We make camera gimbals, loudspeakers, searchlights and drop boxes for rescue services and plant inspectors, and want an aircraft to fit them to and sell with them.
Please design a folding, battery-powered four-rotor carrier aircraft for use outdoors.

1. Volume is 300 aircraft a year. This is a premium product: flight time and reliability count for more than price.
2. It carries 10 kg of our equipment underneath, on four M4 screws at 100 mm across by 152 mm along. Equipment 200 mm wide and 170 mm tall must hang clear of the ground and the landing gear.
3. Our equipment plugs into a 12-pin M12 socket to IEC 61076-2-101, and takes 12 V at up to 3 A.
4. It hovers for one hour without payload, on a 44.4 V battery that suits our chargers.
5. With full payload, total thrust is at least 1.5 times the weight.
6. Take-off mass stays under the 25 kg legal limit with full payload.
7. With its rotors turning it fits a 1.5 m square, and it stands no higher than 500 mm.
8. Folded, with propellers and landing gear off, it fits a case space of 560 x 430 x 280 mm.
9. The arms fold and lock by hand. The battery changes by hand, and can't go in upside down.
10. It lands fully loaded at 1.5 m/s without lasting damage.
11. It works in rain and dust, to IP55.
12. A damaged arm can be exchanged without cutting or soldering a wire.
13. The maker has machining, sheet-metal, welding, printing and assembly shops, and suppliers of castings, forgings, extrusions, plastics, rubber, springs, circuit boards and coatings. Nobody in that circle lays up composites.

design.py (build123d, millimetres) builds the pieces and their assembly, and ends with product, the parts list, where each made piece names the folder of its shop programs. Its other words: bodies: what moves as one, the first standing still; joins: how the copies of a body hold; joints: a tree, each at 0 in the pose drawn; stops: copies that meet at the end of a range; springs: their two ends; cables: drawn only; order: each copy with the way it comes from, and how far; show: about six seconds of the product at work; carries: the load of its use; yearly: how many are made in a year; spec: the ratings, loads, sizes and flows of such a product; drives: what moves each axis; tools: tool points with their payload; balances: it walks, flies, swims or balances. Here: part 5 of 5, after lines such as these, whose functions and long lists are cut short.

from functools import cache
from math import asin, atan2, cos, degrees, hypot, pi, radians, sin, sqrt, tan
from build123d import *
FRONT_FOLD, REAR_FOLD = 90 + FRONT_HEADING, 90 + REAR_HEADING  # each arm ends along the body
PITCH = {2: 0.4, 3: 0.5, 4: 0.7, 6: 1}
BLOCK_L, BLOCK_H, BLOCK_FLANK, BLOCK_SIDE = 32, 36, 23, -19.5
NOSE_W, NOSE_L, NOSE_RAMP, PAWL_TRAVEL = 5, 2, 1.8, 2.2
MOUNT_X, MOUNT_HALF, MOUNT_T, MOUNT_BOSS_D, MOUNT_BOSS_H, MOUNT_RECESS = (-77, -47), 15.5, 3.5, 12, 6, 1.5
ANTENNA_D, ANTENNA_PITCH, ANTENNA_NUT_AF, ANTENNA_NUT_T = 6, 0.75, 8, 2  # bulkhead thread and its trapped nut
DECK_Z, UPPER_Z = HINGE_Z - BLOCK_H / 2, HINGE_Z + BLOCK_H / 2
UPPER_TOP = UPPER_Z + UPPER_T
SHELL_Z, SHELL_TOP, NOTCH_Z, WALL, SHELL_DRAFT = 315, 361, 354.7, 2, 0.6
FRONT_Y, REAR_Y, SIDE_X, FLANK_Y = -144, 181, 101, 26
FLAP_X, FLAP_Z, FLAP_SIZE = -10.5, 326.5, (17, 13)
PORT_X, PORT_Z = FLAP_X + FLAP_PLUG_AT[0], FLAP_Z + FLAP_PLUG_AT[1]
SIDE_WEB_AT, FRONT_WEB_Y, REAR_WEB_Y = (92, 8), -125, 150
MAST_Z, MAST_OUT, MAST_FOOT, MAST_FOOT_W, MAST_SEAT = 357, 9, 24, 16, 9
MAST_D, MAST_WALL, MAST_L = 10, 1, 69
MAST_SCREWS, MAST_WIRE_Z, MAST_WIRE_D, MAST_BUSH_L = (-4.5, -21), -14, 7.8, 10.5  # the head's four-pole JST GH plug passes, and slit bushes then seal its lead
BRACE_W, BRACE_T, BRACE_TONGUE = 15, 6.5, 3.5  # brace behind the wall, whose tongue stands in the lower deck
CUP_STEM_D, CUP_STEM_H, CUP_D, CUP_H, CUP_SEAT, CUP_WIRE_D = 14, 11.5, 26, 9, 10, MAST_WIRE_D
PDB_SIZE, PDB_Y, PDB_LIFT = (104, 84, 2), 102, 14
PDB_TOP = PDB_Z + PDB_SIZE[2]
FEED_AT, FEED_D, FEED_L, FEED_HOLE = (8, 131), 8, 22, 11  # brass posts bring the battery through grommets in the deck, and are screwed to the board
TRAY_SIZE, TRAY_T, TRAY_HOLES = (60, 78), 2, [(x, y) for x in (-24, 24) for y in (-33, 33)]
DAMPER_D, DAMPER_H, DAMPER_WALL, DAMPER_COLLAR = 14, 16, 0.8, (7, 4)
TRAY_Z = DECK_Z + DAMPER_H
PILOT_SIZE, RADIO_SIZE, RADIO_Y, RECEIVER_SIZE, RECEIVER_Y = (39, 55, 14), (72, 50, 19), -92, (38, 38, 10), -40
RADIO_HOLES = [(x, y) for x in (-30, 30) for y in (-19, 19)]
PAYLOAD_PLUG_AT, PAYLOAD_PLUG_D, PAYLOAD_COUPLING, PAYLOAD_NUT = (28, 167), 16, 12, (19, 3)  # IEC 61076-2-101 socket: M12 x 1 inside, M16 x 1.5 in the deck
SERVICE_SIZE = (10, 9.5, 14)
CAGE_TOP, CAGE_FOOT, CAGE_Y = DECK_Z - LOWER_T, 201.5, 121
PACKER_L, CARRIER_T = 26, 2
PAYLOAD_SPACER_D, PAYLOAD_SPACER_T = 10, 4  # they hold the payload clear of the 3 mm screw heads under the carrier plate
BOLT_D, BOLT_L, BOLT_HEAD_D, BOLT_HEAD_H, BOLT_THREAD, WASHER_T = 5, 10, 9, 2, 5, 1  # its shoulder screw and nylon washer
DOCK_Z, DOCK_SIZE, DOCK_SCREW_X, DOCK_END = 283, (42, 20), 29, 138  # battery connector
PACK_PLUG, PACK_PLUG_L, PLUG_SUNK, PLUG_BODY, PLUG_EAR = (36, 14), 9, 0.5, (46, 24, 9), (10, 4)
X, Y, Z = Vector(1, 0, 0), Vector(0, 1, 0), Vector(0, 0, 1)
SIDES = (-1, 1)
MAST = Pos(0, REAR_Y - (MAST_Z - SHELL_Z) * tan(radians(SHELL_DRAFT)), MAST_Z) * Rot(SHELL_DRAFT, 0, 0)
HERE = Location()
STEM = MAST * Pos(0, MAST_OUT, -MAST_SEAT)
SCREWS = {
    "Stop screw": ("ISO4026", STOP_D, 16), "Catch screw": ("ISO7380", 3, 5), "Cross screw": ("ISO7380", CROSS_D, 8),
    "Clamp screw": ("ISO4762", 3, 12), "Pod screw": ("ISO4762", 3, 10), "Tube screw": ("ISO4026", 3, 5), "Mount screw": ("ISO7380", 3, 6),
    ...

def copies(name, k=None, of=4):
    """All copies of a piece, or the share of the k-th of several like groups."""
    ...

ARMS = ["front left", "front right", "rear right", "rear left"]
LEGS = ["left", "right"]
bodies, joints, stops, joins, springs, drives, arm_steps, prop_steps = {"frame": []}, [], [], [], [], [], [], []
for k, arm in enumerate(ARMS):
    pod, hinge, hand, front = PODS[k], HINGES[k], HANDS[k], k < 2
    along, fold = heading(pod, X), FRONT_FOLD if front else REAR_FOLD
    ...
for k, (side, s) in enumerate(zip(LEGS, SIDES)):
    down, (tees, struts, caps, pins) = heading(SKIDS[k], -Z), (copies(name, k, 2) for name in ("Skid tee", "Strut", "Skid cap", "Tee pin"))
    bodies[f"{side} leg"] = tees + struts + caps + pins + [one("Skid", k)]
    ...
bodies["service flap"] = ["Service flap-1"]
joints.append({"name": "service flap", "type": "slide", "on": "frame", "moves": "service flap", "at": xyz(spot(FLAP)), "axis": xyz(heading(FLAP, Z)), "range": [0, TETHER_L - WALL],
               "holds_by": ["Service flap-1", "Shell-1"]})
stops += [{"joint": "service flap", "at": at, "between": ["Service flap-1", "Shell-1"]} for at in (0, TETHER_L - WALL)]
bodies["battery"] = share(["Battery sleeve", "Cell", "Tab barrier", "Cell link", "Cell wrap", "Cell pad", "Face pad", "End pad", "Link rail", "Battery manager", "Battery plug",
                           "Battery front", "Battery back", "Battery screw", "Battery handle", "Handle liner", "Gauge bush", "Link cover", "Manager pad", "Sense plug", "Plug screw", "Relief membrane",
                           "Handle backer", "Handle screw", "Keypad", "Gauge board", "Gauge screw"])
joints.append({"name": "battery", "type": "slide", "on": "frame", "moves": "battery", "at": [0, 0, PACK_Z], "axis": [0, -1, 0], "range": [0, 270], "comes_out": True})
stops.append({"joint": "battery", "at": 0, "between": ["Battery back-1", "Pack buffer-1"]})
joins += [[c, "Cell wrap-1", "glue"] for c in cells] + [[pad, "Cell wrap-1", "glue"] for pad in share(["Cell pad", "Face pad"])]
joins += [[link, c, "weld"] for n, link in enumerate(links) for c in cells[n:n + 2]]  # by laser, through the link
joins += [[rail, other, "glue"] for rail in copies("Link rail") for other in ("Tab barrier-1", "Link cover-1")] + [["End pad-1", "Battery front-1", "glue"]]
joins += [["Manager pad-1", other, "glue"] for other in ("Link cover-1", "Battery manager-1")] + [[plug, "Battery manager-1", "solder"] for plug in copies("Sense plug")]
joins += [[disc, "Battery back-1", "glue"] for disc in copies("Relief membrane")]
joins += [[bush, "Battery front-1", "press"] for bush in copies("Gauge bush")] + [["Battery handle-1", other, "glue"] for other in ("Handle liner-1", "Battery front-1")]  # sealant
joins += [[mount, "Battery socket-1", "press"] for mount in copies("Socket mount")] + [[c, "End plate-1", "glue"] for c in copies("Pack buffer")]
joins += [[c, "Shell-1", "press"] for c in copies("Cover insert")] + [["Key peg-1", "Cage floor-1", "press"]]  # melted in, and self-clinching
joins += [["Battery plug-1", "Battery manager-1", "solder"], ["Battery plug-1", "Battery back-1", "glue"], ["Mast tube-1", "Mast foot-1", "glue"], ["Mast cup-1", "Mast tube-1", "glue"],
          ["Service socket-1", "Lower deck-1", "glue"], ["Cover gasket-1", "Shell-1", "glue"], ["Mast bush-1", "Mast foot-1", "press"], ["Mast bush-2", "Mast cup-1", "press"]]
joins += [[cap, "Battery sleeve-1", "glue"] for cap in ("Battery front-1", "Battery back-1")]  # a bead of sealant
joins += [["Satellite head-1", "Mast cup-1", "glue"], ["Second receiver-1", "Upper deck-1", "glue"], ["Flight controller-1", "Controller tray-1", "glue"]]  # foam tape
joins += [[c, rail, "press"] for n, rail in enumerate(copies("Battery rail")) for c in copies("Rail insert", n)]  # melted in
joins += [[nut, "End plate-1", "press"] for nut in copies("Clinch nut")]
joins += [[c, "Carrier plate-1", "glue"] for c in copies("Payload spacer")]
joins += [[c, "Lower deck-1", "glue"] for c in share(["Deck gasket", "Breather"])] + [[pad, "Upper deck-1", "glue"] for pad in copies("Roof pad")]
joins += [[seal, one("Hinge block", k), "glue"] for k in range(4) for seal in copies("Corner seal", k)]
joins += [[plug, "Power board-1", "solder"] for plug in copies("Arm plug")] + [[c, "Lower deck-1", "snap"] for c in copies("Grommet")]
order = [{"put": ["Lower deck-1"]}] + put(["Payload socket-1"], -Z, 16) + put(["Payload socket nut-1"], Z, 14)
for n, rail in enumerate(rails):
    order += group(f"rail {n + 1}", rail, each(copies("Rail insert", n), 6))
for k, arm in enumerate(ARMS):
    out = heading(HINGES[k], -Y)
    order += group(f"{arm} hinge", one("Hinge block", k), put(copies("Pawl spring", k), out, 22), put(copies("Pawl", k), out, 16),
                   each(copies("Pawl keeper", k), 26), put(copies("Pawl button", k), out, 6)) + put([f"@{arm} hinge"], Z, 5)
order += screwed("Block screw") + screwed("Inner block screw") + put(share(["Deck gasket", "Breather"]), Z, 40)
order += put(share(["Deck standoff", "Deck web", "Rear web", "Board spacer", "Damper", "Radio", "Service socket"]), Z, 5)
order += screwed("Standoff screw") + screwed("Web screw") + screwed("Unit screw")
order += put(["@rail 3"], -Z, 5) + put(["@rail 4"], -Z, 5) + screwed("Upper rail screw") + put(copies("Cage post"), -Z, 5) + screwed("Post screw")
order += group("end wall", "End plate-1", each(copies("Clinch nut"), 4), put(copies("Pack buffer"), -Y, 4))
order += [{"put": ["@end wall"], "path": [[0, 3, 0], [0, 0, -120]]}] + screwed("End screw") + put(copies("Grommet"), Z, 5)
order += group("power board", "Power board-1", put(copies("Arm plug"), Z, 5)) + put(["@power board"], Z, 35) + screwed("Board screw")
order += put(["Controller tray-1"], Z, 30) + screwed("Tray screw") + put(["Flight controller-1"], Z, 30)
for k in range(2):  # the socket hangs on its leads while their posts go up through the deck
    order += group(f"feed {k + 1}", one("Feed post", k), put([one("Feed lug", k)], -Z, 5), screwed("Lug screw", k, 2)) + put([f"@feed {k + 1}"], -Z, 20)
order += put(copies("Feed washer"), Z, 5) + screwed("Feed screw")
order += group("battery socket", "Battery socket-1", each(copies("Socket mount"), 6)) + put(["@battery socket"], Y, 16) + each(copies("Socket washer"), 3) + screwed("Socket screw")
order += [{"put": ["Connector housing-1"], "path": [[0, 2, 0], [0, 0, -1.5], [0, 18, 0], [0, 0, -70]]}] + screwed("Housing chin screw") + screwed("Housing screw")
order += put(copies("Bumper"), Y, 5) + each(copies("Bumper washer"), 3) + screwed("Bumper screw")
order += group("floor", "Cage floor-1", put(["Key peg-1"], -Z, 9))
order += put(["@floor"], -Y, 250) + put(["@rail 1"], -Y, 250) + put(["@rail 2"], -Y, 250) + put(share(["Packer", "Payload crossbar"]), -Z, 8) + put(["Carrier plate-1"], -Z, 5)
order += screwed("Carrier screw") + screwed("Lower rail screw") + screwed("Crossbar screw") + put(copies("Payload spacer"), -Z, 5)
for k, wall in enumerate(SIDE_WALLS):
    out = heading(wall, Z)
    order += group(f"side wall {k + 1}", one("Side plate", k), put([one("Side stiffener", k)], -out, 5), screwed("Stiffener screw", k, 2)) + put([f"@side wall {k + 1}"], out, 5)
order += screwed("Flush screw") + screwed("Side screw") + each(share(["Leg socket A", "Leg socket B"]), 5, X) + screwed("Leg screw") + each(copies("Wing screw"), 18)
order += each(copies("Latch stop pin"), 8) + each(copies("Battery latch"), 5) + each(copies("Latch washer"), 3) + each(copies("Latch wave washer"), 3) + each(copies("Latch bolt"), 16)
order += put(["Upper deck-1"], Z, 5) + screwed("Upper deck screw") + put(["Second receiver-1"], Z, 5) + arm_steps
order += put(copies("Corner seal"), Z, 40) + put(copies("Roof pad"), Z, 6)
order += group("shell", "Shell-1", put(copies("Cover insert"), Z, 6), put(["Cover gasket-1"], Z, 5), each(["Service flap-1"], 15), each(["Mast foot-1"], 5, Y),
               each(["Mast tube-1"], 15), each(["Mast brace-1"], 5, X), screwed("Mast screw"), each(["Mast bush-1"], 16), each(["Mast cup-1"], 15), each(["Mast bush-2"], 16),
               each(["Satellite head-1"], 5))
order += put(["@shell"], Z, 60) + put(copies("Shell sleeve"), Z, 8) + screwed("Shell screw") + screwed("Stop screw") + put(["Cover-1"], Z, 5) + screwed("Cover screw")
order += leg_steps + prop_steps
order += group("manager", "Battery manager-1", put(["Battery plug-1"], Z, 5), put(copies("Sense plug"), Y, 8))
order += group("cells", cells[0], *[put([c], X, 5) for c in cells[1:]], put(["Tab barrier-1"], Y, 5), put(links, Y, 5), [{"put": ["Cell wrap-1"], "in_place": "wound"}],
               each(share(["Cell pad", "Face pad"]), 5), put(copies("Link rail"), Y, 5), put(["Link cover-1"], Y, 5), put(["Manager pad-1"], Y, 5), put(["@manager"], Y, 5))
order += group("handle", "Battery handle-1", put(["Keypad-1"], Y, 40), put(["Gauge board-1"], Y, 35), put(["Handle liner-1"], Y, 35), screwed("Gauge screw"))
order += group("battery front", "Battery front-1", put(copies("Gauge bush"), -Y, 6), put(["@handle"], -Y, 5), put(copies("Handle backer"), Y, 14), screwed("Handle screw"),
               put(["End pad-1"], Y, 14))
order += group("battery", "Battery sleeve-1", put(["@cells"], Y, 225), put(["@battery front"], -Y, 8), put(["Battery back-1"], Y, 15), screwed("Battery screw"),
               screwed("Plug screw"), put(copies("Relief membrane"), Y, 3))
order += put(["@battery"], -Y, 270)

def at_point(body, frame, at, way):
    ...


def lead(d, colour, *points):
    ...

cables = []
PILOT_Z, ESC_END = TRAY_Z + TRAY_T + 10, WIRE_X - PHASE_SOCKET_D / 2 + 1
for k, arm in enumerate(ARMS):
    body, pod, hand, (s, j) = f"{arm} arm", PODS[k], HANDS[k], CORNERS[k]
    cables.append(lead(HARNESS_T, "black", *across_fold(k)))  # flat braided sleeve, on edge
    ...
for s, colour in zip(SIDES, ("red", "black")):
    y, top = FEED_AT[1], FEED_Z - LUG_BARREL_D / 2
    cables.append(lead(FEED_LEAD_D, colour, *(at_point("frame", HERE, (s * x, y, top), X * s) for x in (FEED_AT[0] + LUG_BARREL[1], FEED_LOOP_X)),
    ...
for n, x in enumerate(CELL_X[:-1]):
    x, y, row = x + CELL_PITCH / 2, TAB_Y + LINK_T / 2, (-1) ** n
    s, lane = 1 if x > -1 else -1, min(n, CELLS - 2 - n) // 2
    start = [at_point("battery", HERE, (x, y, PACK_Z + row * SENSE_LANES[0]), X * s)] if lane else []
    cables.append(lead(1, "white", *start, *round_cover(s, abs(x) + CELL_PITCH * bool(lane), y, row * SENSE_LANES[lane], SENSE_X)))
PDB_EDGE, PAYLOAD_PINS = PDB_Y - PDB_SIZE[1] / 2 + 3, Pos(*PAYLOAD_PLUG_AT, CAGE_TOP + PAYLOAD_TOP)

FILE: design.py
cables += [
    lead(3, "grey", at_point("frame", HERE, (0, PDB_EDGE, PDB_TOP), Z), at_point("frame", HERE, (0, PDB_EDGE - 12, PILOT_Z + 1), -Y),
         at_point("frame", HERE, (0, PILOT_SIZE[1] / 2, PILOT_Z), -Y)),
    lead(3, "red", at_point("frame", HERE, (-14, PDB_EDGE, PDB_TOP), Z), at_point("frame", HERE, (-24, PDB_EDGE - 16, 347), (-0.4, -1, 0)), at_point("frame", HERE, (-27, 0, 347), -Y),
         at_point("frame", HERE, (-20, RADIO_Y + 25, 349), -Y), at_point("frame", HERE, (-20, RADIO_Y + 12, DECK_Z + RADIO_SIZE[2]), -Z)),
    lead(3, "red", at_point("frame", HERE, (PAYLOAD_PLUG_AT[0], 139, PDB_TOP), Z), at_point("frame", HERE, (PAYLOAD_PLUG_AT[0], 152, PDB_TOP + 11), Y),
         at_point("frame", PAYLOAD_PINS, (0, -3, 0), -Z)),
    lead(2.5, "grey", at_point("frame", PAYLOAD_PINS, (-3, 2, 0), Z), at_point("frame", HERE, (22, REAR_WEB_Y, 347), -Y), at_point("frame", HERE, (8, 70, 350), -Y),
         at_point("frame", HERE, (-6.5, PILOT_SIZE[1] / 2, PILOT_Z), -Y)),
    lead(3, "blue", at_point("frame", PAYLOAD_PINS, (3, 2, 0), Z), at_point("frame", HERE, (32, REAR_WEB_Y, 348), -Y), at_point("frame", HERE, (27, 0, 348), -Y),
         at_point("frame", HERE, (20, RADIO_Y + 25, 349), -Y), at_point("frame", HERE, (20, RADIO_Y + 12, DECK_Z + RADIO_SIZE[2]), -Z)),
    lead(3, "grey", at_point("frame", HERE, (0, -PILOT_SIZE[1] / 2, PILOT_Z - 4), -Y), at_point("frame", HERE, (0, RADIO_Y + RADIO_SIZE[1] / 2, DECK_Z + 14), -Y)),
    lead(2.5, "black", at_point("frame", STEM, (0, 0, MAST_L - CUP_SEAT + CUP_STEM_H + CUP_H), -Z), at_point("frame", MAST, (0, MAST_OUT + 1.5, MAST_WIRE_Z + 8.5), -Z),
         at_point("frame", MAST, (0, MAST_BUSH_L - WALL - BRACE_T, MAST_WIRE_Z), -Y), at_point("frame", MAST, (0, -WALL - BRACE_T, MAST_WIRE_Z), -Y),
         at_point("frame", HERE, (0, REAR_WEB_Y, 343), -Y), at_point("frame", HERE, (3, 100, 347), -Y),
         at_point("frame", HERE, (6, PILOT_SIZE[1] / 2, PILOT_Z), -Y)),
    lead(2.5, "black", at_point("frame", HERE, (0, RECEIVER_Y + RECEIVER_SIZE[1] / 2, UPPER_TOP + 4), Y),
         at_point("frame", HERE, (0, RECEIVER_Y + RECEIVER_SIZE[1] / 2 + 14, TRAY_Z + TRAY_T + PILOT_SIZE[2]), -Z)),
    lead(2.5, "black", at_point("frame", HERE, (PORT_X, FRONT_Y + 9, DECK_Z + SERVICE_SIZE[2]), Z), at_point("frame", HERE, (FLAP_X + 2, FRONT_Y + 20, 341), Y),
         at_point("frame", HERE, (-6, -60, 341), Y),
         at_point("frame", HERE, (-6, -PILOT_SIZE[1] / 2, PILOT_Z), Y)),
]


# Pieces

def made(folder, material, finish, **more):
    return {"folder": folder, "material": material, "finish": finish, **more}


def bought(name, finish, material, grams, **more):
    return {"bought": name, "finish": finish, "material": material, "grams": grams, **more}


def thread(d, start, end, male=False, pitch=None):
    return {"male": male, "d": d, "pitch": pitch or PITCH[d], "from": list(start), "to": list(end)}


def tapped_through(length, d=3, pitch=None):
    return [thread(d, (0, 0, 0), (0, 0, length), pitch=pitch)]


ALLOY, STRONG_ALLOY, TUBE_ALLOY, DIE_CAST = "aluminium 6061-T6", "aluminium 7075-T6", "aluminium 6063-T6", "aluminium A380"
ANODISED, PAINTED, CARBON, PLASTIC, RUBBER = "#1c1c1f anodised aluminium", "#232326 paint", "#141416 anodised aluminium", "#262628 plastic", "black rubber"
SHOULDER_BOLT = bought("low-head shoulder screw 5 x 10, M4", "blackened steel", "stainless steel 304", 2.5, threads=[thread(4, (0, 0, 0), (0, 0, -BOLT_THREAD), True)])
MOTOR = "frameless outrunner motor 6218, 150 rpm/V, 44.4 V 2000 W"
BEARING = "sealed ball bearing 6900-2RS C3"

pieces = {
    "Lower deck": made("lower_deck", STRONG_ALLOY, CARBON),
    "Upper deck": made("upper_deck", STRONG_ALLOY, CARBON),
    "Hinge block": made("hinge_block", STRONG_ALLOY, ANODISED),
    "Pawl": made("pawl", "stainless steel 420", "blackened steel"),  # fitted with waterproof PTFE grease
    "Pawl spring": made("pawl_spring", "stainless steel 304", "stainless steel"),
    "Pawl keeper": {"bought": "ISO2338 3x24"},
    "Pawl button": made("pawl_button", STRONG_ALLOY, ANODISED),
    "Lead grip": made("lead_grip", "rubber EPDM", RUBBER),
    "Hinge pin": made("hinge_pin", "stainless steel 420", "blackened steel"),
    "Pin clip": {"bought": "DIN6799 4", "finish": "blackened steel"},
    "Hinge bush": bought("flanged polymer plain bearing 5 x 6 x 6, 80 MPa", "dark grey plastic", "PA6-GF30", 0.1),  # a filled bearing polymer
    "Arm socket": made("arm_socket", STRONG_ALLOY, ANODISED),
    "Catch plate": made("catch_plate", "stainless spring steel 301", "blackened steel"),
    "Lead guide": made("lead_guide", ALLOY, ANODISED),
    "Arm tube": made("arm_tube", ALLOY, CARBON),
    "Pod base": made("pod_base", DIE_CAST, PAINTED),
    "Pod top": made("pod_top", DIE_CAST, PAINTED),
    "Pod gasket": made("pod_gasket", "silicone", RUBBER),  # a heat-conducting grade, which passes the motor's heat on to the fins
    "Tube bung": made("tube_bung", "foam", RUBBER),
    "Phase grommet": bought("sealing grommet 10 x 12.5", RUBBER, "rubber EPDM", 0.3),
    "Phase plug": bought("keyed three-pole bullet plug 60 A, supplied on the stator", "black plastic", "PA6", 3),
    "Coax bush": bought("cable bush 3.5 x 5.5", RUBBER, "silicone", 0.1),
    "Coax plug": bought("MMCX straight plug for RG178", "brass", "brass C360", 0.5),
    "Speed controller": bought("potted brushless speed controller 12S 80 A with CAN", "dark grey plastic", "PBT-GF30", 50),
    "Green lens": made("lens", "PC", "#58f05a plastic"),
    "Red lens": made("lens", "PC", "#ff3c20 plastic"),
    "Lamp board": made("lamp_board", "FR4", "white plastic"),
    "Antenna mount": made("antenna_mount", "PA6-GF30", PLASTIC),
    "Rod antenna": bought("rod antenna 2.4 GHz with bulkhead MMCX socket", PLASTIC, "ABS", 12, threads=[thread(ANTENNA_D, (0, 0, 0), (0, 0, MOUNT_BOSS_H - 0.2), True, ANTENNA_PITCH)]),
    "Antenna nut": bought("bulkhead nut M6 x 0.75", "brass", "brass C360", 0.5, threads=tapped_through(ANTENNA_NUT_T, ANTENNA_D, ANTENNA_PITCH)),
    "Motor base": made("motor_base", ALLOY, ANODISED),
    "Stator": bought(MOTOR, "copper", "electrical steel M270-35A", 215),
    "Bearing outer ring": {"bought": BEARING, "finish": "steel", "material": "bearing steel 100Cr6"},
    "Bearing inner ring": {"bought": BEARING, "finish": "steel", "material": "bearing steel 100Cr6"},
    "Shaft": made("shaft", "stainless steel 420", "stainless steel"),
    "Bell": made("bell", ALLOY, ANODISED),
    "Magnet ring": bought(MOTOR, PAINTED, "mild steel S235", 85),
    "Bell spacer": made("bell_spacer", ALLOY, ANODISED),
    "Bearing spring": bought("wave spring washer 10.1 x 13.5, free height 1.2, 50 N at 0.7", "steel", "stainless spring steel 301", 0.1),
    "Retainer": made("retainer", STRONG_ALLOY, ANODISED),
    "Hub plate": made("hub_plate", STRONG_ALLOY, ANODISED),
    "Hub strap": made("hub_strap", STRONG_ALLOY, ANODISED),
    "Pivot sleeve": made("pivot_sleeve", "stainless steel 303", "stainless steel"),
    "Blade wave washer": bought("wave spring washer 6.4 x 12, free height 0.9, 35 N at 0.5", "blackened steel", "stainless spring steel 301", 0.1),
    "Blade washer": bought("polymer thrust washer 6.1 x 14 x 0.5", "black plastic", "acetal (POM)", 0.1),
    "Blade bush": made("blade_bush", "phosphor bronze", "bronze"),
    "Blade CW": made("blade_cw", "PA6-GF30", PLASTIC),
    "Blade CCW": made("blade_ccw", "PA6-GF30", PLASTIC),
    "Deck standoff": bought("hexagon standoff M3 x 36", "red paint", ALLOY, 2, threads=tapped_through(BLOCK_H)),
    "Deck web": made("deck_web", ALLOY, ANODISED),
    "Rear web": made("rear_web", ALLOY, ANODISED),
    "Deck gasket": made("deck_gasket", "foam", RUBBER),
    "Corner seal": made("corner_seal", "foam", RUBBER),
    "Roof pad": made("roof_pad", "foam", RUBBER),
    "Breather": bought("self-adhesive ePTFE vent membrane 14, IP67", "white plastic", "PET", 0.1),
    "Shell": made("shell", "ASA", PLASTIC),
    "Shell sleeve": bought("compression limiter for M3, 4.5 x 6", "aluminium", ALLOY, 0.1),
    "Cover": made("cover", "ASA", PLASTIC),
    "Cover gasket": made("cover_gasket", "foam", RUBBER),
    "Cover insert": {"bought": "INSERT M3x4"},
    "Service flap": made("flap", "silicone", RUBBER),
    "Service socket": bought("USB-C service socket with lead", "black plastic", "PBT-GF30", 4),
    "Mast foot": made("mast_foot", ALLOY, ANODISED),
    "Mast brace": made("mast_brace", ALLOY, ANODISED),
    "Mast bush": bought("slit cable bush 2.5 x 7.8", RUBBER, "silicone", 0.6),
    "Mast tube": made("mast_tube", ALLOY, CARBON),
    "Mast cup": made("mast_cup", ALLOY, ANODISED),
    "Satellite head": bought("GNSS receiver with compass, CAN, 5 V 0.5 W", PLASTIC, "ASA", 36),
    "Second receiver": bought("GNSS receiver module with patch antenna 5 V 0.3 W", "grey plastic", "ABS", 18),
    "Power board": made("power_board", "FR4", "green plastic"),
    "Board spacer": bought("nylon hexagon standoff M3 x 14", "black plastic", "PA6", 0.2, threads=tapped_through(PDB_LIFT)),
    "Arm plug": bought("XT60 keyed connector, mated pair, 60 A", "yellow plastic", "PA6", 7),
    "Damper": bought("hollow silicone damping ball 14 x 16, M3 inserts, 0.5 N/mm along and 0.12 N/mm across", "blue rubber", "silicone", 1.5,
                     threads=[thread(3, (0, 0, z), (0, 0, z + DAMPER_COLLAR[1])) for z in (0, DAMPER_H - DAMPER_COLLAR[1])]),
    "Controller tray": made("pilot_tray", "stainless steel 304", "stainless steel"),
    "Flight controller": bought("flight controller with three inertial sensors 5 V 2.5 W", "dark grey plastic", "ABS", 15),
    "Radio": bought("radio and video air unit 12 V 8 W", "aluminium", ALLOY, 95, threads=[thread(3, (*at, 0), (*at, 7)) for at in RADIO_HOLES]),
    "Grommet": bought("cable grommet 7.6 x 11", RUBBER, "rubber EPDM", 0.6),
    "Feed post": bought("tinned brass standoff M4, 8 x 22", "brass", "brass C360", 7, threads=tapped_through(FEED_L, 4)),
    "Feed lug": bought("tinned copper ring lug DIN 46234, M4, 10 mm2", "copper", "copper", 2.5),
    "Feed washer": bought("small washer ISO 7092, 4.3 x 8", "stainless steel", "stainless steel 304", 0.2),
    "Payload socket": bought("sealed M12 female panel socket 12 pins, 1.5 A each, 12 V 3 A", "black plastic", "PBT-GF30", 9,
                             threads=[thread(PAYLOAD_PLUG_D, (0, 0, 0), (0, 0, 10), True, 1.5), thread(PAYLOAD_COUPLING, (0, 0, -1.5), (0, 0, 7.5), pitch=1)]),
    "Payload socket nut": bought("flat lock nut M16 x 1.5", "brass", "brass C360", 3, threads=tapped_through(PAYLOAD_NUT[1], PAYLOAD_PLUG_D, 1.5)),
    "Cage post": made("post", STRONG_ALLOY, ANODISED),
    "Side plate": made("side_plate", ALLOY, CARBON),
    "Side stiffener": made("side_stiffener", ALLOY, ANODISED),
    "End plate": made("end_plate", ALLOY, CARBON),
    "Bumper": made("bumper", "acetal (POM)", PLASTIC),
    "Clinch nut": {"bought": "CLINCH M3"},
    "Bumper washer": {"bought": "ISO7089 M3", "finish": "blackened steel"},
    "Battery socket": bought("anti-spark blind-mating battery socket 200 A", "black plastic", "PBT-GF30 V0", 28),
    "Socket mount": bought("rubber float mount with steel sleeve for M3, 8 x 4", RUBBER, "rubber EPDM", 0.4),
    "Socket washer": bought("large washer 3.2 x 12 x 1", "blackened steel", "stainless steel 304", 0.8),
    "Pack buffer": {"bought": "FOOT 10x3"},
    "Key peg": {"bought": "STANDOFF M3x8", "finish": "blackened steel"},

    "Connector housing": made("connector_housing", "ASA", PLASTIC),
    "Cage floor": made("floor", STRONG_ALLOY, CARBON),
    "Battery rail": made("rail", "acetal (POM)", PLASTIC),
    "Rail insert": {"bought": "INSERT M3x4"},
    "Carrier plate": made("carrier_plate", STRONG_ALLOY, CARBON),
    "Packer": made("packer", ALLOY, ANODISED),
    "Payload crossbar": made("crossbar", ALLOY, ANODISED),
    "Payload spacer": bought("round spacer for M4, 4.3 x 10 x 4", "aluminium", ALLOY, 0.7),
    "Battery latch": made("latch", ALLOY, ANODISED),
    "Latch bolt": SHOULDER_BOLT,
    "Latch washer": {"bought": "NYLON M5", "finish": "black plastic"},
    "Latch wave washer": {"bought": "DIN137 M5", "finish": "blackened steel"},
    "Latch stop pin": bought("hardened dowel pin ISO 8734, 2 m6 x 8", "steel", "bearing steel 100Cr6", 0.2),
    "Battery sleeve": made("battery_sleeve", TUBE_ALLOY, ANODISED),
    "Cell": bought("lithium pouch cell 3.7 V 29 Ah", "aluminium", "aluminium 1050-H14", 420),
    "Tab barrier": made("tab_barrier", "PC V0", "grey plastic"),
    "Cell link": made("cell_link", "aluminium 1050-H14", "aluminium"),
    "Cell wrap": bought("adhesive polyimide insulating tape, wound", "#c8861e plastic", "PET", 20),
    "Cell pad": made("cell_pad", "foam", RUBBER),
    "Face pad": made("face_pad", "foam", RUBBER),
    "End pad": made("end_pad", "foam", RUBBER),
    "Link rail": made("link_rail", "PC V0", "grey plastic"),
    "Link cover": made("link_cover", "PC V0", "grey plastic"),
    "Manager pad": bought("double-sided foam tape 30 x 4, 80 long", RUBBER, "foam", 1),
    "Sense plug": bought("keyed latching JST GH connector, 10 poles, mated pair", "white plastic", "PA6", 0.6),
    "Relief membrane": bought("self-adhesive ePTFE battery burst vent 24, IP67, opens at 0.2 bar", "black plastic", "PET", 0.2),
    "Gauge bush": bought("sealing cable bush 2 x 3.2", RUBBER, "silicone", 0.1),
    "Battery manager": bought("12S battery protection module 200 A with fuse, switch and thermistor", "green plastic", "FR4", 75),
    "Battery plug": bought("recessed battery blade connector 200 A with threaded ears", "black plastic", "PBT-GF30 V0", 24,
                           threads=[thread(3, (s * DOCK_SCREW_X, 0, -WALL), (s * DOCK_SCREW_X, 0, -WALL - PLUG_EAR[1])) for s in SIDES]),
    "Battery front": made("battery_front", "PC-ABS V0", PLASTIC),
    "Battery back": made("battery_back", "PC-ABS V0", PLASTIC),
    "Battery handle": made("handle", "PC-ABS V0", PLASTIC),
    "Handle liner": made("handle_liner", "PC-ABS V0", PLASTIC),
    "Handle backer": made("handle_backer", ALLOY, ANODISED),
    "Keypad": made("keypad", "silicone", "#8cf58e plastic"),
    "Gauge board": made("gauge_board", "FR4", "green plastic"),
    "Leg socket A": made("leg_socket", STRONG_ALLOY, ANODISED),
    "Leg socket B": made("leg_socket_mirrored", STRONG_ALLOY, ANODISED),
    "Wing screw": bought("wing screw M4 x 16", PLASTIC, "stainless steel 304", 3.5, threads=[thread(4, (0, 0, 0), (0, 0, -16), True)]),
    "Strut": made("strut", STRONG_ALLOY, CARBON),
    "Skid tee": made("tee", ALLOY, ANODISED),
    "Tee pin": {"bought": "ISO2338 3x5"},
    "Skid": made("skid", STRONG_ALLOY, CARBON),
    "Skid cap": made("skid_cap", "rubber EPDM", RUBBER),
    **{name: {"bought": f"{kind} {'M' * (kind != 'TAPPING')}{d}x{length}", "finish": "blackened steel"} for name, (kind, d, length) in SCREWS.items()},
}

spin = lambda turns: {f"{arm} rotor": 360 * turns for arm in ARMS}
folds = {joint["name"]: joint for joint in joints if joint["name"].endswith("fold")}
stowing = {name: value for joint in folds.values() for name, value in joint["after"].items() if "blade" in name}

product = {
    "name": "HEQ E2 folding industrial quadcopter",
    "yearly": 300,
    "pieces": pieces,
    "bodies": bodies,
    "joins": joins,
    "joints": joints,
    "stops": stops,
    "springs": springs,
    "drives": drives,
    "cables": cables,
    "order": order,
    "balances": True,
    "tools": [{"on": "Carrier plate-1", "at": [0, 0, CAGE_FOOT - CARRIER_T - PAYLOAD_SPACER_T], "payload_kg": 10}],
    "carries": [{"on": copies("Payload crossbar"), "newtons": 98}],
    "show": [
        {"move": {"battery": 100}, "seconds": 0.4},
        {"move": {"battery": 0}, "seconds": 0.4},
        {"move": {f"{side} latch": 90 for side in LEGS}, "seconds": 0.3},
        {"light": True, "seconds": 0.2},
        {"move": spin(5), "seconds": 2.4, "steady": True},
        {"move": stowing | {f"{arm} pawl": PAWL_TRAVEL for arm in ARMS}, "seconds": 0.6},
        {"move": {f"{arm} fold": REAR_FOLD for arm in ARMS[2:]}, "seconds": 1},
        {"move": {f"{arm} fold": FRONT_FOLD for arm in ARMS[:2]}, "seconds": 1},
    ],
    "spec": {"grams": 12000, "size": [None, None, 442], "volts": 44.4, "watts": 1200, "run_hours": 1,  # hovering without payload
             "ip": 55,  # pods, body and pack are sealed, and the boards are varnished
             "loads": [{"on": "Hub plate-1", "newtons": 100, "way": [0, 0, 1]}]},  # peak thrust of a rotor
}
